**Background**

We sell handling equipment by catalogue to machine shops and the integrators who equip them. Their lathes are loaded by hand with parts and fixtures of a few kilograms. They need a compact six-axis industrial robot arm with a parallel gripper, which stands beside the machine and works from our existing control cabinet.

**Goals**

- Carry 7 kg at the tool flange, gripper included, with 927 mm reach from the first axis to the wrist centre.
- Bear load moments of 17 N m about axes 4 and 5, and 10 N m about axis 6.
- Move at 250°/s or more on axes 1 to 3, and 450°/s or more on axes 4 to 6.
- Turn at least ±150° at the base, and bend the wrist at least ±120° with the gripper on.
- Repeat a position within 0.05 mm.
- Grip turned shafts of 18 mm diameter, 150 mm long and about 0.3 kg.
- Offer two 4 mm air lines and control wires at the elbow.
- Let a failed motor be changed on site without parting the arm's joints.

**Constraints**

- 3,000 arms a year. Arm and gripper may cost 9,000 dollars to build.
- At most 50 kg with gripper, so that two people can place it.
- Links no wider than 280 mm, so that the arm works through narrow machine doors.
- IP67 up to the tool flange, against coolant and chips.
- Tool flange to ISO 9409-1-31.5-4-M5. The tables have M10 threads on a 160 mm square.
- One cable from the cabinet: size 16B plug, 72 contacts and earth, 200 V three-phase, 1 kVA on average.
- The arm must hold its pose when power is cut.
- Fixed stops on axes 1 to 3 must catch a runaway at full speed with 7 kg at full reach.

**Design reasoning**

## What 7 kg at 927 mm asks

**1. Link lengths.** Axis 2 stands 40 mm ahead of axis 1 and 330 mm above the floor. The lower arm is 445 mm long. Axis 4 runs 40 mm above axis 3, with 440 mm to the wrist centre. Reach is 40 + 445 + √(440² + 40²) = 927 mm. The flange lies 80 mm further on.

**2. Motors and ratios.** Stretched out, the payload alone loads axis 2 with 7 × 9.81 × 0.97 = 67 N m. With the links I estimate 176 N m there and 68 N m on axis 3. Rated torque is motor × ratio × 0.7, less seal drag and within the reducer's rating.

| Axis | Motor | Belt, reducer | Needed, N m | Rated / peak, N m | Speed |
|---|---|---|---|---|---|
| 1 | 400 W | 24:42, 50:1 | acceleration only | 75 / 216 | 375°/s |
| 2 | 750 W | 38:42, 100:1 | 176 | 178 / 433 | 315°/s |
| 3 | 400 W | 30:32, 80:1 | 68 | 76 / 178 | 410°/s |
| 4 | 150 W | 32:40, 50:1 | 17 | 20 / 60 | 550°/s |
| 5 | 150 W | 32:40, 50:1 | 17 | 20 / 44 | 550°/s |
| 6 | 150 W | 32:32, 33:1 | 10 | 10.8 / 30 | 1000°/s |

All motors stay under 6,000 rpm. Three motor sizes keep purchasing simple. Each has a spring-applied brake and an absolute encoder. The cost aim rules out second encoders at the joints.

**3. Strain-wave reducers on axes 1 to 5.** A precision planetary unit with 1 arcmin of play would move the flange by 1,007 × 0.00029 = 0.29 mm at full reach, against 0.05 mm allowed. On axis 6 the same play moves the end of a 150 mm shaft by 75 × 0.00029 = 0.02 mm, so the planetary unit serves there. The crossed-roller bearing in each strain-wave unit carries the next link. Unit 4 takes 187 N m of tilt against an estimated 145.

## Keeping the links under 280 mm

**4. Motors 2 and 3 lie in the lower arm.** I weigh two other places for motor 2:

- In line outside the reducer, whose output face is 78 mm from the middle, a 148 mm motor would reach 226 mm. The limit is 140.
- In the turning head, 75 mm remain between the reducer and the support bearing's seat.

The lower arm therefore has two cheeks joined by a thick bridge. Both motors lie across the bridge, in the 176 mm between the cheek floors, and drive by belts in the right cheek. The arm is 233 mm wide over its covers.

**5. A bearing in the left cheek.** A one-sided arm would be narrower, but its reducer would take all the tilt, and the cables would have to share the belts' room. At axes 2 and 3 a hollow steel stub runs in a 60 × 78 mm bearing opposite the reducer.

## Two motions through a small wrist

**6. Wrist motors stay in the forearm.** A 110 mm motor cannot fit in the 80 mm between wrist centre and flange. Motors 5 and 6 lie across the forearm. Belt 5 drives the wrist's reducer on the right. Belt 6 turns a shaft inside the left trunnion, and two spiral mitre gears lead that motion to reducer 6. Motor 6 must therefore also turn when axis 5 bends, which the controller corrects.

**7. Dishes in the fork's root.** A plain root would meet the gripper as it folds back. Two hollows of 66 mm radius, above and below, give ±135°.

## Cables that turn with the joints

**8. Harness inside.** It rises through the hollow reducer of axis 1, leaves the head through the left stub, climbs the left cheek and enters the elbow through the second stub. A loop of 565 mm in the base spreads the 170° of turn to about 300° a metre. Coils of 450 and 490 mm serve axes 2 and 3. Axis 4 has only 232 mm, so 190° gives 820° a metre, and the air hoses end at the elbow.

**9. Gripper cable outside from the elbow.** A slip ring at the flange lets axis 6 turn ±360°. The cable hangs in a free bow, because the hollow way through axis 4 is only 14 mm wide at its narrow end and full of motor wires.

## Catching a runaway

**10. Stops that yield.** I estimate 360, 230 and 110 J on axes 1 to 3. A rigid stop that gave 1 mm would see 230 J / 0.001 m = 230 kN on axis 2. Instead a 22 mm steel dog at 56 mm radius crushes an acetal buffer over 10°, or 9.8 mm: 230 / 0.0098 = 23 kN on average. Axis 3 works likewise. On axis 1 a dog bends a padded 16 mm pin. What yields is a cheap piece.

## Making 3,000 a year

**11. Links.** The six links are A356-T6 aluminium, since every kilogram beyond the shoulder also loads axis 2. They are gravity die castings with sand cores. Pressure die casting would break the cores that form the closed rooms, and sand casting would need 18,000 new moulds a year. The process asks for 1° of draft, even walls near 5 mm and 1.5 mm of stock on machined faces.

**12. Other pieces.**

- Lower-arm, forearm and elbow covers: die-cast A380, 2.5 mm walls, on NBR gaskets.
- Motor plates: laser-cut steel with slots, which tension the belts without idlers.
- Stubs, trunnion and tool flange: turned C45. Pinion shaft, dogs and stop pin: 42CrMo4.
- Driven pulleys: turned from toothed aluminium bar.
- Cable tubes and stub liners: moulded acetal.
- Thrust rings: laser-cut spring steel, under the output screws of axes 1 to 5.
- Bought: motors, reducers, belts, mitre gears, bearings, seals, connectors, slip ring and a 100 N electric gripper.
- In the box with each arm: a sealed 17-pole M12 splitter for the elbow's user socket, with a cap for the branch that isn't used, and a padded cradle for motor changes.

## Assembly and service

1. Set seal and stop pin in the base. Build the head with reducers 1 and 2, support bearing, dog and buffers.
2. Lower the head onto the base and bolt it from below. Fit motor 1 and its belt.
3. Lower the arm over the head, slide it sideways onto its pilot, bolt it and fit the stub. Repeat with the elbow housing.
4. Set the dogs of axes 2 and 3, then fit motors 2 and 3.
5. Bolt on the forearm with reducer 4. Fit motor 4 with plate, pulley and belt as one group.
6. Set the wrist in its fork, slide in the trunnion group and fill the gear room with grease.
7. Fit motor 5, lay both harnesses, fit motor 6, close the covers, set the zeros with a pin gauge and mount the gripper, whose slip ring hides the gauge hole of axis 6.

Motors 2 to 6 come out through the covers. Motor 1 comes out through the foot, so the arm must first be unbolted from its table.

## Check against the brief

- **Reach:** met, 927 mm.
- **Payload:** holding is met by estimate. With the load's centre at the flange, axis 2 has 178 N m for 176. At the largest offset, with the centre 17 / (7 × 9.81) = 0.25 m from the wrist centre, axes 2 and 3 need about 12 N m more, or 188 and 80 N m, which is above their rated torque. That torque allows for friction in lifting. Held still, the load takes at most 188 / (100 × 42/38) = 1.70 N m of motor 2's rated 2.39, and 80 / (80 × 32/30) = 0.94 N m of motor 3's 1.27. Lifting is brief and far below the peaks, but motor heat and reducer life must be tested in a cycle with much lifting at full stretch.
- **Wrist moments:** met by the drives, 20, 20 and 10.8 N m. The last is close, but held still, 10 N m takes only 10 / 33 = 0.30 N m of motor 6's rated 0.48. Whether the output bearing of reducer 6 takes the tilt is to be tested.
- **Speeds:** met, 315°/s at least on axes 1 to 3 and 550°/s on the wrist.
- **Ranges:** base met, ±170°, of which a second stop pin may take up to 20° either way. Wrist ±135°; the gripper's lead clears by an estimated 2.7 mm at the end, to be tested with the outer cable.
- **Repeatability:** to be tested.
- **Gripping:** met at rest. The fingers have 18 mm seats, and 2 × 100 N × 0.15 = 30 N of friction holds a 3 N shaft. That leaves 27 / 0.3 = 90 m/s² for acceleration along the shaft. Whether several axes together or a hard stop exceed this has to be worked out, and the arm's acceleration limited to suit.
- **Elbow services:** two air lines, met. Control wires are met with the splitter supplied: the gripper uses four of the 17 but would occupy the whole socket, and the splitter leaves 17 − 4 = 13 free beside it. It moves the gripper's plug away from the socket, so the outer cable's length and sweep must be settled with the splitter in place.
- **Motor change:** met, with the limit named for axis 1. The brake leaves with the motor, so the arm must be propped first. The cradle supplied with it holds the links, and for motor 1 the unbolted arm.
- **Mass:** met by estimate, 38 to 42 kg with gripper; to be weighed.
- **Width:** met for the links, 233 mm. The gripper's outer cable can bow out 180 mm or more to one side and must be minded at a door. The room that it sweeps as axes 4 and 5 turn must be measured and stated in the manual, so that the integrator can choose door and path.
- **IP67:** to be tested.
- **Flange and table:** met. The flange has four M5 threads and a 5 mm pin hole on a 31.5 mm circle, a 40 mm spigot and a 20 mm recess. The foot has four 12 mm holes for M10 on a 160 mm square.
- **One cable:** met for the arm, whose drives, lamp and earths fill the 16B plug. Missed for the gripper, whose supply and data need a second lead to the user socket in the base. The earths of the four links above must join on a bar there, which frees the four contacts it needs. We ask the buyer whether the existing cabinet can feed the gripper through them. The bar's place, and the wires from the four contacts to the gripper's user wires, have to be worked out.
- **Supply:** to be tested. Installed motor power is 2 kW, so 1 kVA holds only as an average.
- **Holding without power:** brakes on all six axes; holding torque to be tested.
- **Stops:** missed. With the load's centre at the flange I estimate that axes 1 and 3 take 360 J for 360 and 120 J for 110, so axis 1 has no margin. At the largest payload offset both are missed: it adds ½ × 7 × (1.175² − 1.007²) × 6.54² = 55 J on axis 1 and likewise 36 J on axis 3, where the fall over 10° adds 80 × 0.175 = 14 J. Axis 2 is missed at the worst case: with rotors, fall and the largest payload offset I estimate up to 310 J, against 265 J in the buffer. Its support bearing, rated 11.4 kN, also sees the blow and must be inspected after a crash. So must reducer 1, which that blow tilts with up to 34,000 × 0.056 = 1,900 N m, and reducer 4, on which a blow at axis 3 can put up to 18,000 × 0.049 = 880 N m of tilt, against 187. These loads foretell damage, so the new buffers must also lower the force. What remains must be set against the makers' static ratings, and larger bearings chosen where it exceeds them. Axis 1 needs a second stop pin, as the base has no room for one thick enough, and the buffers must be longer; the range that this costs has to be worked out. With a fifth over for rotors and guesses, the stops must take 1.2 × (360 + 55) = 498, 1.2 × 310 = 372 and 1.2 × (110 + 36 + 14) = 192 J on axes 1 to 3, besides the push of a motor that still drives, up to 216, 433 and 178 N m. A load test must then show that bearing and reducers still hold the arm after the blow.
- **Cost:** not costed. All pieces and the assembly must be priced at 3,000 a year, against 9,000 dollars, before release. Die castings, laser-cut plates, stock gear sets and single encoders serve it.

The first castings must be sectioned at the head's reducer ring, the posts of motor 4 and the lower arm's left lower root, where feeding is weakest.

## Open points

The model that follows has no second stop pin, longer buffers, earth bar, splitter or cradle yet. Release waits for all of them, for the measured sweep of the gripper's cable, for the load test, for the pricing and for the buyer's answer on the cabinet.

design.py (build123d, millimetres) builds the pieces and their assembly, and ends with product, the parts list, where each made piece names the folder of its shop programs. Its other words: bodies: what moves as one, the first standing still; joins: how the copies of a body hold; joints: a tree, each at 0 in the pose drawn; couples: gears, screws, belts and cables; order: each copy with the way it comes from, and how far; show: about six seconds of the product at work; stands: false if it is held, hung or bolted down; mounted: what a wall, door or bench holds; prop: only held or worked on; yearly: how many are made in a year; spec: the ratings, loads, sizes and flows of such a product; drives: what moves each axis; tools: tool points with their payload; harnesses: wires and cables with their ends, holds and runs, cut to length. Part 1 of 4:

FILE: design.py
"""Six-axis handling arm, 7 kg at 927 mm, with a parallel gripper."""
import math
from bisect import bisect
from collections import namedtuple
from contextlib import contextmanager
from functools import cache
from itertools import accumulate

from build123d import *


# Axes
SHOULDER_X, SHOULDER_Z = 40, 330
LOWER_LENGTH, ELBOW_RISE, FORE_LENGTH, WRIST_LENGTH = 445, 40, 440, 80
POSE = {"S": -30, "L": 8, "U": -1, "R": 0, "B": 75, "T": 0}
RANGE = {"S": (-170, 170), "L": (-65, 145), "U": (-70, 190), "R": (-190, 190), "B": (-135, 135), "T": (-360, 360)}

# Shop sizes; the foundry supplies the links solution treated and aged, T6
STOCK, RIDGE = 1.5, 2.4  # on cast faces that are machined, and where the parting crosses them
OVER = 4  # a cut begins so far above its face
LEAD = 0.5  # lead-in chamfers
PRINT = 18  # length of core prints
DRAFT = math.tan(math.radians(1))
PLAY = 0.04  # comes off pilots that slide in
PRESS, BOND = 0.02, 0.02  # dowel holes are reamed so much under; seats of outer rings leave so much for retaining compound
SNUG = 0.01  # seats of inner rings are ground to k5
GASKET, SQUEEZED = 1.5, 1.2
Thread = namedtuple("Thread", "pitch clear head key")
METRIC = {3: Thread(0.5, 3.4, 5.5, 2.5), 4: Thread(0.7, 4.5, 7, 3), 5: Thread(0.8, 5.5, 8.5, 4), 6: Thread(1, 6.6, 10, 5), 8: Thread(1.25, 9, 13, 6)}
CAPTIVE_WASHER = {4: (8, 0.8), 5: (9, 1)}  # outside and thickness, ISO 10673 type S; they bridge the slots of the motor plates

# Sealed reducers with crossed roller bearings, from the output face; the input end lies flush inside the output
# Gear sets and bearings are stock sizes; flanges, threads and seal tracks are ordered to the arm maker's drawing
Unit = namedtuple("Unit", "od flange pcd n m body depth seat bore shaft out out_pcd out_n out_m hub hub_pcd hub_m pin track", defaults=(0,))
UNIT_32 = Unit(138, 11, 127, 12, 5, 114, 32.5, 25, 36, 44, 97, 76, 12, 5, 54, 45, 4, 5, 105)
UNIT_25 = Unit(107, 9, 97, 12, 4, 86, 27.5, 21, 29, 35, 76, 60, 12, 4, 42, 35.5, 3, 4)
UNIT_20 = Unit(90, 8, 84, 12, 3, 74, 25.5, 19, 21, 27, 64, 52, 8, 4, 34, 27.5, 3, 4, 70)  # its bearing takes 187 N m of tilt; axis 3 at peak gives 145
UNIT_17 = Unit(79, 6, 71, 12, 3, 63, 21, 18, 21, 27, 54, 44, 8, 3, 34, 27.5, 3, 4)  # closed at the back; the bore is only the pulley's pilot
UNIT_14 = Unit(74, 7, 64, 8, 3, 54, 19.5, 19, 0, 11, 45, 32, 8, 3, 0, 0, 0, 4)
BOLT_L = {UNIT_32: 20, UNIT_25: 16, UNIT_20: 16, UNIT_17: 12}  # the housings' screws enter the castings by 1.75 diameters or more
INPUT_NECK, INPUT_NECK_L, FLANGE_PILOT = 26, 11.5, 14  # on the unit of axis 6
PROUD, PILOT = 3, 2  # the output stands out of its housing, and goes into the next link
DOWEL_FLOAT = 0.5  # the pilot centres the link; its dowel only clocks it, in a radial slot of the output that runs on so far either way

# Servo motors and belts
Frame = namedtuple("Frame", "side flange pilot pilot_h pcd m n shaft shaft_l key key_l key_proud plate belt_mid")  # keys to DIN 6885
FRAME_80 = Frame(80, 7, 70, 3, 90, 5, 4, 19, 32, 6, 20, 2.5, 5, 21.5)
FRAME_60 = Frame(60, 7, 50, 3, 70, 5, 4, 14, 28, 5, 20, 2, 5, 21.5)
FRAME_40 = Frame(40, 6, 30, 2.5, 46, 4, 2, 8, 20, 3, 12, 1.2, 4, 16)
MOTOR_750, MOTOR_400, MOTOR_150 = 148, 114, 110  # lengths with brake and encoder
Toothing = namedtuple("Toothing", "pitch width face land back groove depth tip")
HTD5, HTD3 = Toothing(5, 9, 11, 0.57, 1.17, 3.3, 2.15, 0.48), Toothing(3, 6, 7, 0.38, 0.8, 2, 1.3, 0.28)
Stage = namedtuple("Stage", "form driven driver teeth")
BELT = {1: Stage(HTD5, 42, 24, 60), 2: Stage(HTD5, 42, 38, 102), 3: Stage(HTD5, 32, 30, 120),
        4: Stage(HTD3, 40, 32, 68), 5: Stage(HTD3, 40, 32, 121), 6: Stage(HTD3, 32, 32, 150)}
LARGE_PULLEY, SMALL_PULLEY = 29, 17.5  # lengths from the reducer's input end

# Behind the gaps of axes 1 and 4, greased lip seals run on the reducers' hardened and ground tracks: bore, outside, width
SEAL_1, SEAL_4, JOINT_GAP = (UNIT_32.track, 120, 6), (UNIT_20.track, 80, 5), 0.6

# The stops of axes 1 to 3 take a runaway at full speed with 7 kg at full reach: 360, 230 and 110 J. What yields in them is renewed after a crash
# Each has a dog of tough steel, set with retaining compound: radius and angle on the link that carries it, diameter, length in its socket and out of it
Dog = namedtuple("Dog", "r angle d sunk out")
DOGS = {"S": Dog(76, 180, 13, 30, 10), "L": Dog(56, 100, 22, 35, 15), "U": Dog(49, 240, 12, 35, 15)}
# That of axis 1 meets a padded pin in the base, which gives way at 14 to 15 kN and bends through 33 degrees in a fan-shaped pocket
STOP_PIN, STOP_SUNK, STOP_ROOT, STOP_FAN = 16, 55, 148, 40  # diameter, length in its socket, height of the socket's mouth, lean of the pocket's ends
STOP_TIP, STOP_PAD, STOP_PAD_L, STOP_NECK_L = 10, 13, 10, 6
# Those of axes 2 and 3 run in closed grooves and crush an acetal buffer at either end within 10 degrees: 265 J at 24 to 34 kN, and 120 J at 12 to 18 kN
Buffer = namedtuple("Buffer", "width length seat ear")
BUFFERS = {"L": Buffer(18, 32, 25, 4), "U": Buffer(9, 24, 14, 3)}
BUFFER_T, BUFFER_PRESS, STOP_GROOVE, DOG_PLAY, OVERRUN = 12, 0.1, 12.5, 1, 0.3  # a dog meets its buffer so many degrees past the range
ZERO_HOLE = 3  # a two-pin gauge enters the holes on both sides of a joint at its zero


def pitch_radius(form, teeth):
    return teeth * form.pitch / (2 * math.pi)


def centres(stage):
    """The distance between the pulleys at which the belt is taut."""
    r1, r2 = pitch_radius(stage.form, stage.driven), pitch_radius(stage.form, stage.driver)
    span = length = stage.teeth * stage.form.pitch
    for _ in range(12):
        a = math.asin((r1 - r2) / span)
        span = (length - r1 * (math.pi + 2 * a) - r2 * (math.pi - 2 * a)) / (2 * math.cos(a))
    return span


def rounded(x0, x1, y0, y1, r):
    """The four corner wheels of a rounded rectangle."""
    return [(x1 - r, y0 + r, r), (x1 - r, y1 - r, r), (x0 + r, y1 - r, r), (x0 + r, y0 + r, r)]


def polar(r, angle, x=0, y=0):
    return (x + r * math.cos(math.radians(angle)), y + r * math.sin(math.radians(angle)))


def ring(pcd, n, start=None):
    return [polar(pcd / 2, (180 / n if start is None else start) + 360 * k / n) for k in range(n)]


def grid(xs, ys):
    return [(x, y) for x in xs for y in ys]


def moved(spots, by):
    return [(x + by[0], y + by[1], *r) for x, y, *r in spots]


def dog_at(joint, x=0, y=0):
    return polar(DOGS[joint].r, DOGS[joint].angle, x, y)


# Base: origin on the floor, x forward
BASE_R, WALL = 88, 5
FOOT, FOOT_H, FOOT_PITCH, FOOT_HOLE = 195, 16, 160, 12
FOOT_PINS = [(55, 86), (55, -86)]
OUTPUT_1, DECK, WELL, SEAL_RING, DRAINS = 178, 10, 170, 131, (-140, 140)  # reducer 1 stands on a deck in a drained well
BASE_TOP = OUTPUT_1 + UNIT_32.seat - JOINT_GAP
BOX_X, BOX_HALF, BOX_TOP = -156, 64, 138  # connector box
HATCH, HATCH_SINK = [(0, 0, 74), (-94, 26, 12), (-94, -26, 12)], 7  # opening in the foot
HATCH_SCREWS = [*(polar(80, a) for a in range(-105, 106, 30)), *grid((-66,), (-58, 58)), *grid((-105,), (-40, 40)), (-112, 0)]
PANEL_WINDOW, PANEL_SCREWS = rounded(-46, 46, 22, 122, 8), grid((-52, 52), (22, 68, 126))
PANEL_EDGE, PANEL_T = rounded(-57, 57, 12, 132, 5), 10
POST_SCREWS_1, POST_1 = grid((-70, -46), (-37, 37)), 30  # two cast posts carry motor 1 and lead its heat into the deck
BASE_TIE = (-14, 58)  # the harness hangs from here in a loop under axis 1
STOP_AT = (DOGS["S"].r, 0)
STOP_BOSS = [(*STOP_AT, 15), (BASE_R + 6, 0, 24)]  # it holds the stop pin against the barrel's wall
ZERO_LUG = -99

# Turning head: origin as the base's
HEAD_BOTTOM, HEAD_FOOT, DRUM_R = OUTPUT_1 + UNIT_32.seat, 224, 74
DRIVE_FACE, STUB_FACE = 75, 73  # sides of head and elbow housing, from the middle
HEAD_NECK = [(219, -86.5, 86.5, 86.5, 2), (226, -86, 85, 84, 2), (234, -84, 80, 73, 2.1), (244, -81, 76, 62, 2.4), (258, -75, 76, 54, 2.8),
             (278, -66, 80, 52, 3), (338, -41, 84, 52, 3), (368, -21, 80, 50, 3)]  # z, back, front, half width, fullness
HEAD_ROOM = [(218, -79, 77, 77, 2), (228, -79, 75, 69, 2.1), (239, -76, 70, 59, 2.3), (254, -70, 69, 50, 2.8), (278, -59, 72, 47, 3), (345, -30, 72, 46, 3)]
HEAD_RELIEF, HEAD_RELIEF_R = [(89, 202), (81.5, 218), (81.5, 240)], 130  # x, z: the foot's front stands back for the bridge while a buffer of axis 2 is crushed
PAD_AT, PAD_LEAN = (-63.5, 0, 289), 23
PAD_EDGE = [(0, -19, 32), (0, 19, 32)]
PAD_WINDOW = [(0, -19, 20), (0, 19, 20)]
PAD_LUG, PAD_LUG_SINK = [(0, -31, 5.5), (0, -46, 8)], 8  # it takes the earth screw
PAD_SCREWS = [*grid((-13, 13), (-41.5, 41.5)), *grid((-26, 26), (-16, 16))]
PAD_T, PAD_RIM_T, PAD_BOSS = 12, 9, 10  # from behind, the pad's rim is cored out between the bosses of its screws
PAD_WEB = rounded(-13, 13, -48.5, -38, 2)  # it joins the lowest two bosses to the earth lug
SUPPORT, SUPPORT_SEAL = (60, 78, 10), (60, 80, 8)  # bore, outside, width
STUB_FLOAT, STUB_RING = 0.4, 1.5  # the stub finds its bearing's centre before it is clamped; cord of its O-ring
STUB_BORE, STUB_FLANGE, STUB_FLANGE_T, STUB_SCREWS = 53, 81, 3.5, ring(73, 6, 0)
STUB_JACKS, STUB_TURN = ring(73, 2, 90), 60  # these threads hold the liner, clear of the harness; longer screws in them draw the stub out

# Lower arm: origin on axis 2, z toward axis 3
ARM_BACK, ARM_FRONT, SHOULDER_R, ELBOW_R = -90, 17, 71, 58
ARM_EDGE = [(0, 0, SHOULDER_R), (ARM_FRONT + 80, 122, -80), (ARM_FRONT + 260, 245, -260), (0, LOWER_LENGTH, ELBOW_R),
            (ARM_BACK + 400, 235, 400), (ARM_BACK + 300, 125, 300)]
ARM_BOSS, ARM_GAP, ARM_FLOOR, ARM_RIM = 76, 82, 88, 102  # from the middle
BRIDGE_LOW, BRIDGE_HIGH = 102, 264
SCOOP, SCOOP_BOW = [(10, 90), (0, 100), (9, 120), (9, 140), (22, 168)], 23  # x, z: a hollow in the bridge's front clears head and base to 10 degrees past the range
ARM_MOTOR_X = (ARM_BACK + ARM_FRONT) / 2
ARM_MOTOR_Z = (math.sqrt(centres(BELT[2]) ** 2 - ARM_MOTOR_X ** 2), LOWER_LENGTH - math.sqrt(centres(BELT[3]) ** 2 - ARM_MOTOR_X ** 2))
ARM_SEAT = ARM_BOSS + PILOT + LARGE_PULLEY - HTD5.face / 2 - FRAME_60.belt_mid  # motor plates
ARM_PLATE_SCREWS = [grid((-30, 30), (-47,)) + grid((-37, 37), (49,)), grid((-37, 37), (-5, 22))]  # all lie clear of the belts
RAIL_SCREWS = [(ARM_MOTOR_X, 114), (ARM_MOTOR_X, 262)]
CLAMP_HOLES = [(-60, 58), (-12, 80), (-40, 384), (12, 376)]  # they hold the casting on the mill and are plugged after
RIM_WALL, RIM_SCREW = 4.5, 5.5  # cover screws lie so far inside the edge
COVER_WALL = 2.5
ARM_COVER_HOLE = 4.8  # ISO 273 coarse, for the shrinkage of these long die castings
RATING_EDGE, RATING_AT = rounded(-31, 31, -31, 31, 6), 161
ARM_CROWN = [(0, 0), (3, -0.2), (13.2, -22)]  # height, draw-in

# Elbow housing: origin on axis 3, x along the forearm
ELBOW_BACK, ELBOW_FRONT, OUTPUT_4, FRONT_WALL = -61, 85, 78, 6
ELBOW_ROWS = [(ELBOW_BACK - 3, -56, 76, 62, 6, 0), (-25, -61, 95, 63, 6, 0), (20, -60, 95, 62, 5, 0.04),
              (55, -43, 92, 55, 3.2, 0.18), (ELBOW_FRONT + 3, -33, 89, 47, 2.2, 0.24)]  # x, bottom, top, half width, fullness, chin
LID_EDGE, LID_TOP, LID_H, LID_RIM = rounded(-60, 60, -54, 74, 24), rounded(-53, 53, -40, 24, 12), 27, 4
LID_SCREWS = grid((-49, 49), (-43, 63))
LID_BLEND, LID_LIP, LID_SINK, LID_RECESSES = 7, 1.2, 4, [rounded(-41, 4, -18, 18, 8), rounded(8, 44, -18, 18, 10)]  # sockets and lamp lie sunk in the slope
ELBOW_SWELL = (8, 0, 54)  # on the left the drum swells toward the front, behind the seats of the buffers
EYES, EYE_SEAT = [(-5, -40), (-5, 40)], 91
POST_SCREWS_4, POST_4 = grid((35, 57), (-24.5, 24.5)), 20  # two cast posts carry motor 4 and lead its heat into the walls
ELBOW_TIE, TIE_POST, TIE_POST_H = (-10, -14), rounded(-20, 0, -60, -33, 3), 24  # the harness has a post of its own, beside belt 4
LAMP_AT, LAMP_HOLE, USER_AT, USER_HOLE, AIR_AT, AIR_HOLE = (26, 0), 22.3, (-28, 0), 16.2, [(-6, -9), (-6, 9)], 10.2

# Forearm: origin on axis 4 above axis 3
NECK_R, NECK_START = 49, ELBOW_FRONT + JOINT_GAP
FORE_HALF = 54
FORE_EDGE = [(224, 36 - FORE_HALF, 36), (318, 300 - FORE_HALF, 300), (FORE_LENGTH, 0, 45), (318, FORE_HALF - 300, 300), (224, FORE_HALF - 36, 36)]
FORE_FLARE = [(128, -45, 45, 45, 2), (158, -48, 48, 51, 2.2), (190, -50, 50, 64, 3.2), (226, -52, 52, 66, 5)]
FORE_ROOM = [(140, -40, 40, 41, 2), (165, -44.5, 44.5, 48, 2.3), (190, -45.5, 45.5, 54, 3.4), (232, -46.5, 46.5, 55, 5)]
FORE_BOSS, FORE_GAP, FORE_FLOOR, FORE_RIM, FORK_ROOT, FORK_PRINT = 52, 55, 60, 68, 352, 70
ROOT_DISH_R, ROOT_DISH_AT = 66, 140  # a dish above and below the fork's root clears the gripper and its lead at both ends of axis 5; its centre lies so far along axis 6
ROOT_DISH_WALL = 8  # it feeds the right root from the risers on the left
FORE_SEAT = FORE_BOSS + PILOT + SMALL_PULLEY - HTD3.face / 2 - FRAME_40.belt_mid  # motor plates
FORE_PLATE_SCREWS = grid((-13, 13), (-29, 29))
FORE_SPARES = [(280, -10), (280, 10)]  # two screws on top blank the threads for a hose holder
FORE_CROWN = [(0, 0), (2.4, -0.15), (9.6, -18)]

# Wrist: origin at the wrist centre, x toward the flange
WRIST_R, NOSE_R, WRIST_RIGHT, WRIST_LEFT = 44, 41, 51, 44.5
OUTPUT_6 = 71.5
NOSE_END = OUTPUT_6 - UNIT_14.seat
TRUNNION_BEARING, PINION_BEARING, FLANGE_SEAL = (50, 65, 7), (8, 19, 6), (45, 52, 4)
TRUNNION_SEAL, PINION_SEAL, TRUNNION_FLOAT = (48, 58, 4), (12, 19, 3), 0.15
TRUNNION_ROOM = 0.4  # under the bearing's outer ring, so that the trunnion seats on the wrist body with no thrust on the balls
TRUNNION_PILOT, TRUNNION_PCD, TRUNNION_END = 32, 39, 60
TRUNNION_SCREWS, TRUNNION_STEP = ring(TRUNNION_PCD, 6), FORE_FLOOR - TRUNNION_BEARING[2]
TRUNNION_SEAT = TRUNNION_BEARING[2] + TRUNNION_ROOM  # depth of the bearing's seat in the forearm
PINION_SEATS = (29, 50)
MITRE_MODULE, MITRE_TEETH, MITRE_FACE, MITRE_SPIRAL = 1, 20, 4.5, 35  # 5.8 m/s at full speed
MITRE_BACK, MITRE_SCREW, MITRE_KEY, MITRE_TIP, SHIM = 20, 16, 14.5, 9, 0.5  # from the apex; the shims are chosen to set the mesh
MITRE_LEAD = -110  # the pinion turns as its spiral teeth go into mesh
GREASE_PORTS = (140, 220)  # filler and vent of the closed gear room, which takes 110 cm3 of NLGI 00 grease
TOOL_SPIGOT, TOOL_RECESS, TOOL_PCD, TOOL_PIN = 40, 20, 31.5, 5  # ISO 9409-1-31.5-4-M5

# Gripper: origin on the flange face, z toward the work
ADAPTER_D, ADAPTER_T, GRIPPER_SCREWS = 76, 28, grid((-30, 30), (-14, 14))
SLIP_BORE, SLIP_D, SLIP_L, SLIP_SCREWS = 44, 60, 20, ring(67, 4)  # slip ring on the adapter's neck
CONDUIT_D, CLIP_AT, CLIP_SCREW, CLIP_T = 16.6, 105, 15, 1.5  # the conduit ends in a clip on a stay at the wrist
GRIPPER_X, GRIPPER_Y, GRIPPER_END, JAW_STROKE = 50, 66, 116, 6
RACK_AT, RACK_PINION_R = GRIPPER_END - 7.5, 4
FINGER_W, FINGER_T, FINGER_L, FINGER_GAP, FINGER_SCREWS = 15, 8, 55, 6.5, [(0, 5), (0, 13)]
WORK_D, WORK_L, WORK_AT = 18, 150, 164

# Cable bracket: origin on the cable's line, foot on z = 0
BRACKET_T, BRACKET_X, BRACKET_FOOT, BRACKET_SCREWS = 2, -10, -30, [(-24, -6), (-24, 6)]
BRACKET_H, HEAD_BRACKET_H = 80, 130
TUBE_FLANGE, TUBE_FLANGE_T = 60, 3
PANEL_EARTH, HEAD_EARTH, ARM_EARTH, ELBOW_EARTH, FORE_EARTH, LUG_T = (40, 47), PAD_LUG[0][:2], (-66, 266), (35, -35.5), (206, 0), 0.8  # earth screws and their ring lugs


# ---------------------------------------------------------------- outlines and bodies

def arcs(wheels, grow=0):
    """Start, middle and end of each arc of a band drawn anticlockwise round wheels (x, y, r); a negative r is a hollow."""
    hubs = [(Vector(x, y), r + grow) for x, y, r in wheels]
    leaves = [math.atan2((b - a).Y, (b - a).X) - math.acos((ra - rb) / (b - a).length) for (a, ra), (b, rb) in zip(hubs, hubs[1:] + hubs[:1])]
    found = []
    for (hub, r), start, end in zip(hubs, leaves[-1:] + leaves, leaves):
        sweep_by = (end - start) % math.tau if r > 0 else -((start - end) % math.tau)
        found.append([hub + Vector(math.cos(a), math.sin(a)) * r for a in (start, start + sweep_by / 2, end)])
    return found


def outline(wheels, grow=0):
    if len(wheels) == 1:
        return Wire.make_circle(wheels[0][2] + grow, Plane((*wheels[0][:2], 0)))
    bends = arcs(wheels, grow)
    return Wire([edge for a, b in zip(bends, bends[1:] + bends[:1]) for edge in (Edge.make_three_point_arc(*a), Edge.make_line(a[2], b[0]))])


def prism(plane, wheels, low, high, grow=0):
    return Solid.extrude(plane.offset(low) * Face(outline(wheels, grow)), plane.z_dir * (high - low))


def slab(plane, wheels, levels, smooth=False):
    """A loft through one outline at levels (height, growth)."""
    return Solid.make_loft([plane.offset(h) * outline(wheels, grow) for h, grow in levels], ruled=not smooth)


def spun(plane, points, at=(0, 0)):
    """Points (r, h) revolved about the plane's normal."""
    half = Face(Wire.make_polygon([(*polar(r, 37), h) for r, h in points]))
    return plane.location * Pos(*at) * Solid.revolve(half, 360, Axis.Z)


def rod(plane, d, low, high, at=(0, 0), end=None):
    return spun(plane, [(0, low), (d / 2, low), ((end or d) / 2, high), (0, high)], at)


def section(plane, h, u0, u1, half, n, chin=0):
    """A full oval from u0 to u1 that leans in toward both sides, for draft; chin narrows it toward u0."""
    power = lambda v: math.copysign(abs(v) ** (2 / n), v)
    fine = []
    for k in range(721):
        u, v = power(math.cos(t := math.pi / 2 + k * math.pi / 360)), power(math.sin(t))
        fine.append(Vector((u0 + u1) / 2 + u * ((u1 - u0) / 2 - DRAFT * half * abs(v) * min(n - 2, 1.5)), v * half * (1 + chin * u), h))
    run = [0, *accumulate((b - a).length for a, b in zip(fine, fine[1:]))]
    spots = [(bisect(run, s := run[-1] * k / 32) - 1, s) for k in range(32)]
    points = [fine[i] + (fine[i + 1] - fine[i]) * ((s - run[i]) / (run[i + 1] - run[i])) for i, s in spots]
    return plane * Wire([Edge.make_spline(points, periodic=True, parameters=list(range(33)))])


def flowing(plane, rows, count=14):
    """A smooth loft through rows, taken at even steps on curves that never overshoot them."""
    steps = [math.hypot(b[0] - a[0], max(abs(v - u) for u, v in zip(a[1:4], b[1:4]))) for a, b in zip(rows, rows[1:])]
    rates = [[(v - u) / h for u, v in zip(a, b)] for a, b, h in zip(rows, rows[1:], steps)]
    slopes = [rates[0], *([2 * p * q / (p + q) if p * q > 0 else 0 for p, q in zip(a, b)] for a, b in zip(rates, rates[1:])), rates[-1]]
    wires = []
    for i in range(count):
        s, k = i * sum(steps) / (count - 1), 0
        while k < len(steps) - 1 and s > steps[k]:
            s, k = s - steps[k], k + 1
        t, h = s / steps[k], steps[k]
        wires.append(section(plane, *((1 + 2 * t) * (1 - t) ** 2 * a + t * (1 - t) ** 2 * h * p + t * t * (3 - 2 * t) * b + t * t * (t - 1) * h * q
                                      for a, b, p, q in zip(rows[k], rows[k + 1], slopes[k], slopes[k + 1]))))
    return Solid.make_loft(wires)


RIGHT, LEFT = -1, 1
ALONG_X = Plane((0, 0, 0), x_dir=(0, 0, 1), z_dir=(1, 0, 0))


def side(hand, y, x=0, z=0):
    """The plane that looks outward at y from the middle."""
    return Plane((x, hand * y, z), x_dir=(1, 0, 0), z_dir=(0, hand, 0))


def seen(hand, spots):
    """Spots or wheels (x, z, ...) as they lie on that side's plane."""
    return spots if hand == RIGHT else [(x, -z, *r) for x, z, *r in spots[::-1]]


def behind(plane, depth=0):
    """The plane that lies depth below this one and looks the other way."""
    return Plane(plane.origin - plane.z_dir * depth, x_dir=plane.x_dir, z_dir=-plane.z_dir)


def radial(plane, r, angle, h):
    """The plane that looks away from this one's normal, at radius r and height h."""
    return Plane(plane.location * Rot(0, 0, angle) * Pos(r, 0, h) * Rot(0, 90, 0))


def on_edge(wheels, inset, near):
    """The spots inside an outline's edge that lie nearest to the given ones."""
    edge = outline(wheels, -inset)
    return [tuple(round(v, 1) for v in tuple(edge.closest_points(Vector(*spot))[0])[:2]) for spot in near]


# No screw stands in the knee's hollow, where belt 2 runs close to the rim
ARM_SCREWS = on_edge(ARM_EDGE, RIM_SCREW, [(35, -60), (71, 6), (37, 65), (17, 140), (17, 210), (19, 275), (43, 372), (50, 478), (-28, 497),
                                           (-68, 400), (-85, 300), (-90, 178), (-88, 85), (-68, -22)])
FORE_SCREWS = on_edge(FORE_EDGE, RIM_SCREW - 1, [(x, s * z) for x, z in ((194, 36), (268, 54), (345, 53), (420, 47), (480, 22)) for s in (1, -1)])

# Output faces of the reducers, each looking toward the link that is bolted to it
FACE_1 = Plane((0, 0, OUTPUT_1), x_dir=(1, 0, 0), z_dir=(0, 0, -1))
FACE_ARM = side(RIGHT, ARM_BOSS + PILOT)
FACE_2 = side(RIGHT, ARM_BOSS + PILOT, SHOULDER_X, SHOULDER_Z)
FACE_3 = side(RIGHT, ARM_BOSS + PILOT, 0, LOWER_LENGTH)
FACE_4 = Plane((OUTPUT_4, 0, ELBOW_RISE), x_dir=(0, 0, -1), z_dir=(-1, 0, 0))
FACE_NECK = Plane((OUTPUT_4, 0, 0), x_dir=(0, 0, -1), z_dir=(-1, 0, 0))
FACE_5 = side(RIGHT, FORE_BOSS + PILOT, FORE_LENGTH)
FACE_WRIST = side(RIGHT, FORE_BOSS + PILOT)
PANEL = Plane((BOX_X, 0, 0), x_dir=(0, -1, 0), z_dir=(-1, 0, 0))
PAD = Plane(PAD_AT, x_dir=(0, -1, 0), z_dir=(-math.cos(math.radians(PAD_LEAN)), 0, math.sin(math.radians(PAD_LEAN))))
RATING_SEAT = Plane((ARM_BACK - DRAFT * (ARM_RIM + STOCK), 0, RATING_AT), x_dir=(0, -1, 0), z_dir=(-1, 0, 0))
LID = Plane((ELBOW_BACK, 0, 0), x_dir=(0, -1, 0), z_dir=(-1, 0, 0))
LID_RUN = sum(LID_EDGE[1][1:]) - 0.2 - sum(LID_TOP[1][1:])
LID_SLOPE = Plane((0, sum(LID_TOP[1][1:]) + LID_RUN / 2, (LID_H + LID_RIM) / 2), x_dir=(1, 0, 0), z_dir=(0, LID_H - LID_RIM, LID_RUN)).offset(-LID_SINK)


# ---------------------------------------------------------------- machined features

class Feature:
    """Metal that is cut away over or under a plane. The machining programs read these same features."""

    def __init__(self, kind, name, plane, spots=((0, 0),), spares=False, **sizes):
        self.kind, self.name, self.plane, self.spots, self.spares = kind, name, plane, spots, spares
        self.__dict__.update(sizes)

    def solids(self):
        if self.kind in ("face", "pocket"):
            whole = prism(self.plane, self.wheels, 0, self.height, self.grow)
            return [whole - prism(self.plane, self.wheels, -1, self.height + 1, -self.land) if self.spares else whole]
        if self.kind == "groove":
            way = Pos(0, 0, -self.depth) * Face(outline([(*polar(self.r, self.start), self.d / 2), (0, 0, self.r + self.d / 2 - 0.001),
                                                         (*polar(self.r, self.end), self.d / 2), (0, 0, self.d / 2 - self.r + 0.001)]))
            return [self.plane * Solid.extrude(way, (0, 0, self.depth + 1))]
        return [spun(self.plane, [(0, self.profile[0][1]), *self.profile, (0, self.profile[-1][1])], spot) for spot in self.spots]


def faced(name, plane, wheels, land, spares=False):
    """A rim that is faced from its edge to land inside it; it may spare what stands higher within."""
    return Feature("face", name, plane, spares=spares, wheels=wheels, grow=3, height=OVER, land=land)


def pocket(name, plane, wheels, height, land, grow=0):
    """A pocket whose floor is the plane, cleared from its wall to land inside it."""
    return Feature("pocket", name, plane, wheels=wheels, grow=grow, height=height, land=land)


def bored(name, plane, d, depth, free, spots=((0, 0),), lead=LEAD, fit=False, wall=None, over=OVER):
    """A round seat. Its floor is open inside free, and the casting is open inside wall above the floor's stock."""
    mouth = [(d / 2 + lead + 0.1, 0.1), (d / 2, -lead)] if lead else [(d / 2, over)]
    return Feature("bore", name, plane, spots, d=d, depth=depth, free=free, lead=lead, fit=fit, wall=wall or free, over=over,
                   profile=[*mouth, (d / 2, -depth)])


def back_bored(name, plane, d, low, high, hole):
    """A recess behind a wall, from low to high under the plane, cut through the hole in that wall."""
    return Feature("back", name, plane, d=d, low=low, high=high, hole=hole, profile=[(d / 2, -high), (d / 2, -low)])


def buffer_span(joint):
    """From the middle of a buffer's seat to that of the dog that meets it."""
    return BUFFERS[joint].length + (DOGS[joint].d - BUFFERS[joint].seat) / 2


def buffer_places(joint):
    """For both ends of a dog's way in a left side face: the angle at which the seat lies, and that in which its buffer points."""
    dog = DOGS[joint]
    lean = math.degrees(math.asin(buffer_span(joint) / 2 / dog.r))
    return [(seat := end - dog.angle + way * (OVERRUN + 2 * lean), seat - way * (90 + lean)) for end, way in zip(RANGE[joint], (-1, 1))]


def stop_groove(plane, joint):
    """The way of a dog in a left side face, with a round seat for a buffer at each end."""
    dog, (start, end) = DOGS[joint], (seat for seat, _ in buffer_places(joint))
    return [Feature("groove", "stop groove", plane, r=dog.r, d=dog.d + DOG_PLAY, depth=STOP_GROOVE, start=start, end=end),
            bored("buffer seats", plane, BUFFERS[joint].seat, STOP_GROOVE, dog.d, [polar(dog.r, start), polar(dog.r, end)])]


def drilled(name, plane, spots, d, depth):
    return Feature("drill", name, plane, spots, d=d, depth=depth, profile=[(d / 2, 0.1), (d / 2, -depth)])


def reamed(name, plane, spots, d, depth):
    return Feature("ream", name, plane, spots, d=d, depth=depth, profile=[(d / 2, 0.1), (d / 2, -depth), (d / 2 - 0.1, -depth), (d / 2 - 0.1, -depth - 0.6)])


def zero_hole(plane, r, angle, h):
    return reamed("zero hole", radial(plane, r + 1, angle, h), [(0, 0)], ZERO_HOLE, 4)


def tapped(name, plane, spots, m, depth, fine=None):
    pitch = fine or METRIC[m].pitch
    core, drill = round(m - pitch, 1), depth + 2 * pitch
    return Feature("tap", name, plane, spots, m=m, fine=fine, d=core, depth=depth, drill=drill, profile=[(m / 2, 0.1), (m / 2, -depth), (core / 2, -depth), (core / 2, -drill)])


def machine(features):
    """Cuts the features from the part that is being built."""
    for kinds in (("face",), ("pocket", "back", "groove"), ("drill", "ream", "tap")):
        if solids := [solid for feature in features if feature.kind in kinds for solid in feature.solids()]:
            add(solids, mode=Mode.SUBTRACT, clean=False)
    for feature in features:
        if feature.kind == "bore":
            add(feature.solids(), mode=Mode.SUBTRACT, clean=False)


def housing_seat(face, unit, sunk, length):
    """Counterbore, pilot bore and threads for a reducer's housing; the link's own face lies sunk under the output face."""
    seat = face.offset(-unit.seat)
    recess = [bored("reducer recess", face.offset(-sunk), unit.od + 2, unit.seat - sunk, unit.body - 6, wall=unit.od - 4)] if sunk < unit.seat else []
    return [*recess, bored("reducer pilot H7", seat, unit.body, length, unit.body - 6, fit=True),
            tapped("reducer threads", seat, ring(unit.pcd, unit.n), unit.m, BOLT_L[unit] - unit.flange + 2.5 * METRIC[unit.m].pitch)]


def output_seat(face, unit, wall, hole):
    """Hub hole, screw holes, dowel hole and pilot recess in a cheek that is bolted to a reducer's output."""
    top = face.offset(wall)
    return [bored("screw seat", top, unit.out_pcd + 3 * unit.out_m, 0, hole - 6, lead=0), bored("hub hole", top, hole, wall + PILOT + 2, hole - 6),
            back_bored("output pilot H7", top, unit.out, wall + PILOT + 1, wall, hole), *output_holes(top, unit, wall)]


def output_holes(top, unit, wall):
    return [drilled("output screws", top, ring(unit.out_pcd, unit.out_n), METRIC[unit.out_m].clear, wall + 2),
            reamed("dowel hole", top, [(unit.out_pcd / 2, 0)], unit.pin - PRESS, wall + 2)]


def sealed_seat(face, unit, seal, wall, hole, free):
    """Seal seat, pilot, hub hole and screw seat in a wall that is bolted to a reducer's output; the plane looks at the reducer."""
    return [bored("seal seat H8", face.offset(PILOT + seal[2]), seal[1], seal[2], free, fit=True, wall=seal[1] - 6),
            bored("output pilot H7", face.offset(PILOT), unit.out, PILOT, free, fit=True), bored("hub hole", face, hole, wall + 2, free),
            back_bored("screw seat", face, unit.out_pcd + 3 * unit.out_m, wall + 3, wall, hole), *output_holes(face, unit, wall)]


def support_seat(plane):
    return [bored("seal seat H8", plane, SUPPORT_SEAL[1], SUPPORT_SEAL[2], 68, fit=True),
            bored("bearing seat H7", plane.offset(-SUPPORT_SEAL[2]), SUPPORT[1] + BOND, SUPPORT[2], 68, fit=True)]


def joint_core(plane, unit, inner):
    """The core through a reducer's seat and the support bearing opposite, with both prints; the plane lies in the middle and looks right."""
    seat, mouth, bore = ARM_BOSS + PILOT - unit.seat + STOCK, unit.od / 2 + 1 - STOCK, unit.body / 2 - STOCK
    end = DRIVE_FACE + PRINT
    return spun(plane, [(0, end), (mouth - 1, end), (mouth, DRIVE_FACE), (mouth, seat), (bore, seat), (bore, seat - 16), *inner, (36, -STUB_FACE), (35, -end), (0, -end)])


def barrel(plane, r, left, right, seam=37):
    """A drum with draft from the middle to both ends."""
    crown = Edge.make_bezier((r, 0, right), (r + 1.2 * DRAFT * right, 0, 0), (r, 0, -left), weights=[1, 30, 1])
    ends = Wire.make_polygon([(r, 0, -left), (0, 0, -left), (0, 0, right), (r, 0, right)], close=False)
    return plane.location * Rot(0, 0, seam) * Solid.revolve(Face(Wire([crown, *ends.edges()])), 360, Axis.Z)


def ridge(plane):
    """What lies over the stock on a face that stands along the pull: the stock falls away from the parting."""
    foot = Plane(plane.origin, x_dir=(0, 1, 0), z_dir=plane.z_dir)
    top = Face(Wire.make_polygon([(y, -150, h) for y, h in ((0, RIDGE), (100, RIDGE - 100 * DRAFT), (100, 20), (-100, 20), (-100, RIDGE - 100 * DRAFT))]))
    return foot.location * Solid.extrude(top, (0, 300, 0))


def cast(skin, cores):
    """Adds a raw casting to the part that is being built."""
    add(skin)
    for core in cores:
        add(core, mode=Mode.SUBTRACT)


# ---------------------------------------------------------------- base

def stop_fan(grow=0):
    """The pocket under the well's floor in which the stop pin bends, either way."""
    low, floor, half = STOP_ROOT + STOCK - grow, OUTPUT_1 + PILOT, STOP_PIN / 2 + 0.5 + grow
    flare, inner, outer = half + (floor - STOP_ROOT) * math.tan(math.radians(STOP_FAN)), STOP_AT[0] - half, WELL / 2 - 0.5 + grow
    with BuildPart() as fan:
        with BuildSketch(Plane.YZ):
            Polygon((-half - 1.5, low), (half + 1.5, low), (flare, floor), (-flare, floor), align=None)
        extrude(amount=BASE_R + WALL)
        add(spun(Plane.XY, [(inner, low), (outer - 0.6, low), (outer, floor), (inner - 0.8, floor)]), mode=Mode.INTERSECT)
    return fan.part


@cache
def base_skin():
    box = [(-12, rounded(BOX_X - 4.2, -30, -BOX_HALF - 2.7, BOX_HALF + 2.7, 8)), (BOX_TOP, rounded(BOX_X - STOCK, -30, -BOX_HALF, BOX_HALF, 6)),
           (174, rounded(-100, -30, -50, 50, 10))]
    with BuildPart() as skin:
        add(rod(Plane.XY, 2 * BASE_R + 8.2, -30, BASE_TOP + STOCK, end=2 * BASE_R))
        add(Solid.make_loft([Pos(0, 0, z) * outline(wheels) for z, wheels in box], ruled=True))
        fillet(skin.edges(Select.NEW), 6)
        split(bisect_by=Plane.XY.offset(-STOCK))
        add(slab(Plane.XY, rounded(-FOOT / 2, FOOT / 2, -FOOT / 2, FOOT / 2, 16), [(-STOCK, 0), (FOOT_H - 2, -0.5), (FOOT_H, -2)]))
        add(slab(Plane.XY, rounded(ZERO_LUG, -70, -20, 20, 6), [(165, 0), (194, -0.8), (196, -2.5)]))  # lug for the zero hole
        floor, seat = OUTPUT_1 + PILOT, SEAL_1[1] / 2 - STOCK
        crest = floor + SEAL_1[2] + STOCK
        add(spun(Plane.XY, [(0, floor + STOCK), (seat - 0.3, floor + STOCK), (seat, crest), (SEAL_RING / 2, crest), (SEAL_RING / 2 + 0.4, floor),
                            (WELL / 2 - 0.5, floor), (WELL / 2, BASE_TOP + 3), (0, BASE_TOP + 3)]), mode=Mode.SUBTRACT)
        add([stop_fan(), rod(Plane.XY, STOP_PIN - 6, STOP_ROOT - STOP_SUNK + STOCK, STOP_ROOT + 2 * STOCK, STOP_AT, end=STOP_PIN - 3)], mode=Mode.SUBTRACT)
    return skin.part


@cache
def base_cores():
    ceiling = OUTPUT_1 - DECK
    box = [(FOOT_H - 6, rounded(BOX_X + 11, -30, -60, 60, 8)), (BOX_TOP - 3, rounded(BOX_X + 11, -30, -58.5, 58.5, 8)), (ceiling - 0.5, rounded(-96, -30, -46, 46, 10))]
    with BuildPart() as core:
        add(spun(Plane.XY, [(0, FOOT_H + 2), (82, FOOT_H + 2), (86, FOOT_H + 6), (83.5, ceiling - 4), (80, ceiling), (0, ceiling)]))
        add(Solid.make_loft([Pos(0, 0, max(z, FOOT_H + 2)) * outline(wheels) for z, wheels in box], ruled=True))
        add(rod(Plane.XY, 87, ceiling - STOCK, ceiling + 1, end=90), mode=Mode.SUBTRACT)
        for hand in (RIGHT, LEFT):
            post = [(x, y, 6.5) for x, y in POST_SCREWS_1 if y * hand > 0]
            add(slab(Plane.XY, post, [(ceiling - POST_1 - STOCK, 0), (ceiling + 2, 1.2)]), mode=Mode.SUBTRACT)
        add([stop_fan(WALL), prism(Plane.XY, STOP_BOSS, STOP_ROOT - STOP_SUNK - 8, ceiling + 2)], mode=Mode.SUBTRACT)
        add(rod(Plane.XY, 58, ceiling - 5, ceiling + 30, end=56))
        add(slab(Plane.XY, HATCH, [(-PRINT, -1), (-STOCK - 1, 0), (FOOT_H + 5, 0)]))
        add(prism(PANEL, PANEL_WINDOW, -15, PRINT))
    return [core.part]


def base_cuts():
    top, deck, under = Plane.XY.offset(BASE_TOP), behind(FACE_1), behind(Plane.XY)
    bolts = grid((-FOOT_PITCH / 2, FOOT_PITCH / 2), (-FOOT_PITCH / 2, FOOT_PITCH / 2))
    return [faced("foot", under, rounded(BOX_X - 5, FOOT / 2, -FOOT / 2, FOOT / 2, 10), 75),
            pocket("recess of the bottom plate", under.offset(-HATCH_SINK), HATCH, HATCH_SINK + 1, 14, grow=12),
            tapped("bottom plate threads", under.offset(-HATCH_SINK), HATCH_SCREWS, 4, 7),
            drilled("floor bolt holes", under, bolts, FOOT_HOLE, FOOT_H + 1), reamed("floor dowel holes", under, FOOT_PINS, 6, 9),
            faced("top rim", top, [(0, 0, BASE_R)], 10),
            bored("seal ring", deck.offset(PILOT + SEAL_1[2]), SEAL_RING + 3, 0, SEAL_1[1] - 6, lead=0), *sealed_seat(deck, UNIT_32, SEAL_1, DECK, 60, 54),
            bored("room round the stop pin", top, STOP_PIN + 1.5, BASE_TOP - STOP_ROOT, 0, [STOP_AT], lead=0),
            reamed("stop pin socket", Plane.XY.offset(STOP_ROOT), [STOP_AT], STOP_PIN, STOP_SUNK)]


def base_inner_cuts():
    posts = FACE_1.offset(DECK + POST_1)
    return [faced("connector face", PANEL, rounded(-BOX_HALF - 3, BOX_HALF + 3, -2, BOX_TOP + 2, 4), 30),
            pocket("seat of the motor plate", posts, rounded(-93, -22, -46, 46, 20.5), OVER, 20),
            tapped("connector plate threads", PANEL, PANEL_SCREWS, 4, 6.5), tapped("motor plate threads", posts, POST_SCREWS_1, 5, 12.5),
            *(drilled("drain", radial(Plane.XY, BASE_R + 1, a, OUTPUT_1 + PILOT + 2.1), [(0, 0)], 4, 6) for a in DRAINS),
            drilled("drain of the stop pin's pocket", radial(Plane.XY, BASE_R + 2, 0, STOP_ROOT + 2.5), [(0, 0)], 4, 7), zero_hole(Plane.XY, -ZERO_LUG, 180, 188)]


def make_base():
    with BuildPart() as base:
        cast(base_skin(), base_cores())
        machine(base_cuts() + base_inner_cuts())
    return base.part


# ---------------------------------------------------------------- turning head

SHOULDER = side(RIGHT, 0, SHOULDER_X, SHOULDER_Z)


@cache
def head_skin():
    with BuildPart() as skin:
        add(flowing(Plane.XY, HEAD_NECK, 20))
        add(barrel(SHOULDER, DRUM_R, STUB_FACE + STOCK, DRIVE_FACE + STOCK))
        fillet(skin.edges(Select.NEW), 8)
        add(spun(Plane.XY, [(0, HEAD_BOTTOM - 3), (BASE_R, HEAD_BOTTOM - 3), (BASE_R, HEAD_FOOT - 3), (BASE_R - 6, HEAD_FOOT + 1), (0, HEAD_FOOT + 1)])
            - ridge(FACE_1.offset(-UNIT_32.seat)))
        centre = BASE_R - HEAD_RELIEF_R
        add(spun(Plane.XY, [(x - centre, z) for x, z in (*HEAD_RELIEF, (BASE_R + WALL, HEAD_FOOT))], (centre, 0)), mode=Mode.SUBTRACT)
        add(slab(PAD, PAD_EDGE, [(-22, 5), (3, 0)]) - ridge(PAD))
    return skin.part


@cache
def head_cores():
    inner = [(64, 38.5), (69, 34), (69, -51), (65, -55), (49, -55), (45, -51), (45, -49), (36, -49)]
    with BuildPart() as core:
        add(flowing(Plane.XY, HEAD_ROOM))
        add(rod(SHOULDER, 2 * DRUM_R, 37, 80), mode=Mode.SUBTRACT)
        add(prism(PAD, PAD_EDGE, -PAD_T, 0, 1), mode=Mode.SUBTRACT)
        add(slab(PAD, PAD_EDGE, [(-22, -2.5), (-PAD_RIM_T, -3.5)]))
        add([rod(PAD, PAD_BOSS, -PAD_T, 0, spot) for spot in PAD_SCREWS], mode=Mode.SUBTRACT)
        add(prism(PAD, PAD_WEB, -PAD_T, 0), mode=Mode.SUBTRACT)
        add(rod(Plane.XY, 30, HEAD_BOTTOM, HEAD_BOTTOM + DOGS["S"].sunk + 6, dog_at("S"), end=26), mode=Mode.SUBTRACT)
        add(joint_core(SHOULDER, UNIT_32, inner))
        add(rod(Plane.XY, UNIT_32.body - 2 * STOCK, HEAD_BOTTOM - PRINT, HEAD_FOOT))
        add(prism(PAD, PAD_WINDOW, -22, PRINT))
        add(prism(PAD, PAD_LUG, -PAD_LUG_SINK - 6, STOCK - PAD_LUG_SINK), mode=Mode.SUBTRACT)
    return [core.part]


def head_cuts():
    right, left, under = SHOULDER.offset(DRIVE_FACE), behind(SHOULDER, STUB_FACE), FACE_1.offset(-UNIT_32.seat)
    return [faced("underside", under, [(0, 0, BASE_R)], 35), *housing_seat(FACE_1, UNIT_32, UNIT_32.seat, UNIT_32.depth + 1),
            reamed("socket of the dog", under, [dog_at("S")], DOGS["S"].d, DOGS["S"].sunk),
            faced("drive side", right, [(0, 0, DRUM_R)], 8), *housing_seat(FACE_2, UNIT_32, PROUD, 17),
            faced("stub side", left, [(0, 0, DRUM_R)], 40), *support_seat(left), *stop_groove(left, "L"),
            faced("cover pad", PAD, PAD_EDGE, 8), tapped("cover threads", PAD, PAD_SCREWS, 4, 7.5),
            bored("earth seat", lug := PAD.offset(-PAD_LUG_SINK), 13, 0, 0, [HEAD_EARTH], lead=0), tapped("earth thread", lug, [HEAD_EARTH], 4, 7.5)]


HEAD_ZEROS = [zero_hole(Plane.XY, BASE_R, 180, HEAD_BOTTOM + 8), zero_hole(SHOULDER, DRUM_R, 0, 6 - STUB_FACE)]


def make_turning_head():
    with BuildPart() as head:
        cast(head_skin(), head_cores())
        machine(head_cuts() + HEAD_ZEROS)
    return head.part

# ---------------------------------------------------------------- lower arm

def tray(hand, edge, screws, floor, rim, wall, boss, pads):
    """The room in a cheek: its rim's inside, less the screw bosses and the pads (d, spot) that are faced later."""
    plane = side(hand, 0)
    with BuildPart() as room:
        add(slab(plane, seen(hand, edge), [(floor, -wall - 2.5), (floor + 2, -wall - 0.5), (rim + 3, -wall)]))
        add([rod(plane, boss + 1, floor - 1, rim + 4, spot, end=boss) for spot in seen(hand, screws)], mode=Mode.SUBTRACT)
        add([rod(plane, d, floor - 1, floor + STOCK, seen(hand, [spot])[0], end=d - 2) for d, spot in pads], mode=Mode.SUBTRACT)
    return room.part


def cast_pocket(plane, wheels):
    """A pocket as the die leaves it, with stock on its floor and walls."""
    return slab(plane, wheels, [(STOCK, -STOCK - 0.6), (STOCK + 14, -STOCK)])


ARM_POCKET = rounded(ARM_MOTOR_X - 42.5, ARM_MOTOR_X + 42.5, ARM_MOTOR_Z[0] - 57, ARM_MOTOR_Z[1] + 34, 7)
ARM_JOINTS = [(0, 0), (0, LOWER_LENGTH)]
ARM_DOGS = [(DOGS[joint], dog_at(joint, *spot)) for joint, spot in zip("LU", ARM_JOINTS)]
DOG_WALL, BUTTRESS = 4.5, (16, 5)  # round a dog's socket; along its way the socket runs on so far at foot and top
ARM_WINDOW = rounded(ARM_BACK + 13, ARM_FRONT - 13, 124, 250, 12)


@cache
def arm_skin():
    half = ARM_RIM + STOCK
    pads = {RIGHT: [(unit.out_pcd + 3 * unit.m - 1, spot) for unit, spot in zip((UNIT_32, UNIT_25), ARM_JOINTS)],
            LEFT: [*((STUB_FLANGE + 1, spot) for spot in ARM_JOINTS), *((17, spot) for spot in (*RAIL_SCREWS, ARM_EARTH))]}
    with BuildPart() as skin:
        add(slab(Plane.XZ, ARM_EDGE, [(-half, 0), (0, DRAFT * half), (half, 0)]))
        for hand in (RIGHT, LEFT):
            add(tray(hand, ARM_EDGE, ARM_SCREWS, ARM_FLOOR - 0.5, ARM_RIM, RIM_WALL, 9, pads[hand]), mode=Mode.SUBTRACT)
        add(cast_pocket(side(RIGHT, ARM_SEAT), ARM_POCKET), mode=Mode.SUBTRACT)
        for dog, spot in ARM_DOGS:  # sockets of the dogs
            add(Solid.make_loft([side(LEFT, y) * outline(seen(LEFT, [(*polar(reach, dog.angle + turn, *spot), dog.d / 2 + DOG_WALL) for turn in (-90, 90)]), grow)
                                 for y, reach, grow in zip((ARM_FLOOR - 2, ARM_BOSS + dog.sunk), BUTTRESS, (0.8, 0))], ruled=True))
            add(rod(side(LEFT, 0, *spot), dog.d - 6, ARM_BOSS + WALL, ARM_BOSS + dog.sunk, end=dog.d - 3), mode=Mode.SUBTRACT)
    return skin.part


def saddle(wheels, drop, grow=0):
    """The gap between the lower arm's cheeks; the bridge rounds off by drop toward its back and its front."""
    flare = ((-3, 1), (5, 0.42), (14, 0.12), (26, 0))
    levels = [(ARM_BACK - PRINT, 1), *((ARM_BACK + x, part) for x, part in flare), *((ARM_FRONT - x, part) for x, part in flare[::-1]), (SHOULDER_R + PRINT, 1)]
    return Solid.make_loft([Plane.YZ.offset(x) * outline([(u, v - drop * part, r) for u, v, r in wheels], grow) for x, part in levels], ruled=True)


def scoop(grow=0):
    """The sand that leaves the hollow in the bridge's front."""
    half, front, bows = ARM_GAP - 2, ARM_FRONT + 2 * PRINT, []
    for x, z in SCOOP:
        right, left = ((x - grow + SCOOP_BOW, hand * half, z) for hand in (RIGHT, LEFT))
        print_edge = Wire.make_polygon([right, (front, -half, z), (front, half, z), left], close=False)
        bows.append(Wire([Edge.make_three_point_arc(left, (x - grow, 0, z), right), *print_edge.edges()]))
    return Solid.make_loft(bows, ruled=True)


def fork_core(sand, bosses, gap, right, left):
    """The sand between two cheeks, which leaves the bosses (r, spot) standing, with stock on their faces."""
    with BuildPart() as core:
        add(sand)
        for hand, boss_at in ((RIGHT, right), (LEFT, left)):
            add([rod(side(hand, 0), 2 * r - 3, boss_at - STOCK, gap + 8, seen(hand, [spot])[0], end=2 * r) for r, spot in bosses], mode=Mode.SUBTRACT)
    return core.part


@cache
def arm_cores():
    throat = [(0, BRIDGE_HIGH + ARM_GAP, ARM_GAP), (0, LOWER_LENGTH + ELBOW_R + 20, ARM_GAP)]
    crotch = rounded(-ARM_GAP, ARM_GAP, -SHOULDER_R - 45, BRIDGE_LOW, 28)
    lower = fork_core(saddle(crotch, -4), [(SHOULDER_R - 1, ARM_JOINTS[0])], ARM_GAP, ARM_BOSS, ARM_BOSS)
    upper = fork_core(saddle(throat, 13), [(ELBOW_R - 1, ARM_JOINTS[1])], ARM_GAP, ARM_BOSS, ARM_BOSS)
    collars = [rod(side(LEFT, 0, *spot), dog.d + 2 * DOG_WALL, ARM_BOSS - STOCK, ARM_GAP + 8, end=dog.d + 2 * DOG_WALL + 3) for dog, spot in ARM_DOGS]
    with BuildPart() as room:
        add(prism(Plane.YZ, rounded(-ARM_SEAT + 8, ARM_GAP, BRIDGE_LOW - 4, BRIDGE_HIGH + 41, 4), ARM_BACK, ARM_FRONT + 5))
        add(prism(Plane.YZ, rounded(-ARM_GAP, 0, ARM_MOTOR_Z[1] + 40, BRIDGE_HIGH + 39, 4), ARM_BACK, ARM_FRONT + 5))
        add(scoop(4), mode=Mode.SUBTRACT)
        add(prism(Plane.XZ, ARM_EDGE, -ARM_RIM, ARM_RIM, -4), mode=Mode.INTERSECT)
        add([saddle(throat, 13, WALL + 0.5), saddle(crotch, -4, WALL)], mode=Mode.SUBTRACT)
        add(slab(side(LEFT, 0), seen(LEFT, ARM_WINDOW), [(60, 0), (ARM_FLOOR, 0), (ARM_RIM, -0.5)]))
        for z, half, below in zip(ARM_MOTOR_Z, (FRAME_80.side / 2, FRAME_60.side / 2), (2, 12)):
            opening = rounded(ARM_MOTOR_X - half - 1.5, ARM_MOTOR_X + half + 1.5, z - half - below, z + half + 2, 4)
            add(slab(Plane.XZ, opening, [(40, 0), (ARM_FLOOR, 0), (ARM_RIM, -0.5)]))
    hubs = [rod(side(hand, 0), d - 2 * STOCK, ARM_BOSS - 3, ARM_RIM, seen(hand, [spot])[0], end=d - 2 * STOCK - 1)
            for hand, sizes in ((RIGHT, (60, 48)), (LEFT, (60, 60))) for d, spot in zip(sizes, ARM_JOINTS)]
    return [lower - collars[0] + [scoop(), *hubs[0::2]], upper - collars[1] + hubs[1::2], room.part]


def arm_cuts():
    seat, floor = side(RIGHT, ARM_SEAT), side(LEFT, ARM_FLOOR)
    cuts = []
    for hand in (RIGHT, LEFT):
        rim = side(hand, ARM_RIM)
        cuts += [faced("cover rim", rim, seen(hand, ARM_EDGE), 18, spares=True), tapped("cover threads", rim, seen(hand, ARM_SCREWS), 4, 9)]
    cuts += [*output_seat(FACE_ARM, UNIT_32, 10, 60), *output_seat(FACE_3, UNIT_25, 10, 48),
             pocket("seat of the motor plates", seat, ARM_POCKET, 12, 45),
             tapped("motor plate threads", seat, [(ARM_MOTOR_X + u, z + v) for z, spots in zip(ARM_MOTOR_Z, ARM_PLATE_SCREWS) for u, v in spots], 4, 9.5)]
    for joint, (dog, spot) in zip(ARM_JOINTS, ARM_DOGS):
        stub, top = side(LEFT, ARM_FLOOR, *joint), ARM_BOSS + dog.sunk
        cuts += [bored("stub seat", stub, STUB_FLANGE + 1.5, 0, 54, lead=0, over=top + 1 - ARM_FLOOR),
                 bored("stub bore", stub, SUPPORT[0] + STUB_FLOAT, ARM_FLOOR - ARM_BOSS + 2, 54, lead=0),
                 bored("O-ring seat", stub, SUPPORT[0] + 4, 0.8 * STUB_RING, 58, lead=0),
                 tapped("stub threads", stub, STUB_SCREWS, 4, 8.2), reamed("socket of the dog", side(LEFT, top, *spot), [(0, 0)], dog.d, dog.sunk + 2)]
    spots = seen(LEFT, [*RAIL_SCREWS, ARM_EARTH])
    return [*cuts, bored("rail and earth seats", floor, 18, 0, 0, spots, lead=0), tapped("rail and earth threads", floor, spots, 4, 7.5)]


def fork_face(hand, y, r, spot):
    return faced("inner face of the fork", behind(side(hand, y, *spot)), [(0, 0, r)], r)


ARM_FORKS = [[fork_face(RIGHT, ARM_BOSS, r - 1, spot), fork_face(LEFT, ARM_BOSS, r + 1, spot)] for r, spot in zip((SHOULDER_R, ELBOW_R), ARM_JOINTS)]
ARM_ZEROS = [zero_hole(side(LEFT, 0, *spot), r, 0, ARM_GAP + 3.5) for r, spot in zip((SHOULDER_R, ELBOW_R), ARM_JOINTS)]


def clamp_holes():
    return [tapped("clamping holes", side(hand, ARM_FLOOR - 0.5), seen(hand, CLAMP_HOLES), 6, 9) for hand in (RIGHT, LEFT)]


def make_lower_arm():
    with BuildPart() as arm:
        cast(arm_skin(), arm_cores())
        machine(arm_cuts() + clamp_holes() + sum(ARM_FORKS, ARM_ZEROS))
    return arm.part


# ---------------------------------------------------------------- elbow housing

@cache
def elbow_skin():
    with BuildPart() as skin:
        add(flowing(ALONG_X, ELBOW_ROWS))
        add(barrel(Plane.XZ, ELBOW_R, STUB_FACE + STOCK, DRIVE_FACE + STOCK))
        fillet(skin.edges(Select.NEW), 4)
        *centre, r = ELBOW_SWELL
        add(rod(side(LEFT, 0), 2 * r + 2, 20, STUB_FACE + STOCK, centre, end=2 * r))
        add([ridge(LID), ridge(ALONG_X.offset(ELBOW_FRONT))], mode=Mode.SUBTRACT)
    return skin.part


@cache
def elbow_cores():
    rows = [(ELBOW_BACK + 6, -52, 74, 57, 6, 0), *((x, z0 + WALL, z1 - WALL, half - WALL, n, chin) for x, z0, z1, half, n, chin in ELBOW_ROWS[1:4]),
            (OUTPUT_4 - FRONT_WALL - STOCK, -32.5, 85.5, 46, 2.65, 0.21)]
    with BuildPart() as core:
        add(flowing(ALONG_X, rows))
        add(prism(LID, LID_EDGE, -14, PRINT, -6.5))
        add(rod(Plane.XZ, 2 * ELBOW_R + 2, 43.5, 80), mode=Mode.SUBTRACT)
        add([rod(behind(Plane.XZ), 90, 50, 80), rod(behind(Plane.XZ), 2 * ELBOW_R + 2, STUB_FACE - STOP_GROOVE - WALL, 80)], mode=Mode.SUBTRACT)
        add([prism(LID, [(x, y, 5), (1.3 * x, y + math.copysign(15, y), 9)], -14.5, PRINT + 1) for x, y in LID_SCREWS], mode=Mode.SUBTRACT)
        add([rod(Plane.XY, 17, EYE_SEAT - 22, 100, spot, end=22) for spot in EYES], mode=Mode.SUBTRACT)
        add([prism(FACE_4, rounded(28, 63, *sorted((20 * hand, 60 * hand)), 3), 0, FRONT_WALL + POST_4 + STOCK) for hand in (RIGHT, LEFT)], mode=Mode.SUBTRACT)
        add(prism(FACE_4, TIE_POST, 0, FRONT_WALL + TIE_POST_H), mode=Mode.SUBTRACT)
        add(joint_core(Plane.XZ, UNIT_25, [(36, 30)]))
        add(spun(behind(FACE_4), [(0, -12), (18.5, -12), (18.5, PILOT + STOCK), (SEAL_4[1] / 2 - STOCK, PILOT + STOCK), (SEAL_4[1] / 2 - STOCK, PRINT + 6), (0, PRINT + 6)]))
    return [core.part]


def elbow_cuts():
    right, left, front, top = side(RIGHT, DRIVE_FACE), side(LEFT, STUB_FACE), behind(FACE_4), Plane.XY.offset(EYE_SEAT)
    return [faced("drive side", right, [(0, 0, ELBOW_R)], 8), *housing_seat(FACE_ARM, UNIT_25, PROUD, 15),
            faced("stub side", left, [(0, 0, sum(ELBOW_SWELL))], 28), *support_seat(left), *stop_groove(left, "U"),
            faced("cover rim", LID, rounded(-62, 62, -57, 78, 20), 20), tapped("cover threads", LID, LID_SCREWS, 4, 9),
            faced("front", front.offset(ELBOW_FRONT - OUTPUT_4), [(0, 0, 51), (30, 0, 45)], 40), *sealed_seat(front, UNIT_20, SEAL_4, FRONT_WALL, 40, 33),
            bored("eye bolt seats", top, 22, 0, 0, EYES, lead=0, over=6), tapped("eye bolt threads", top, EYES, 8, 15)]
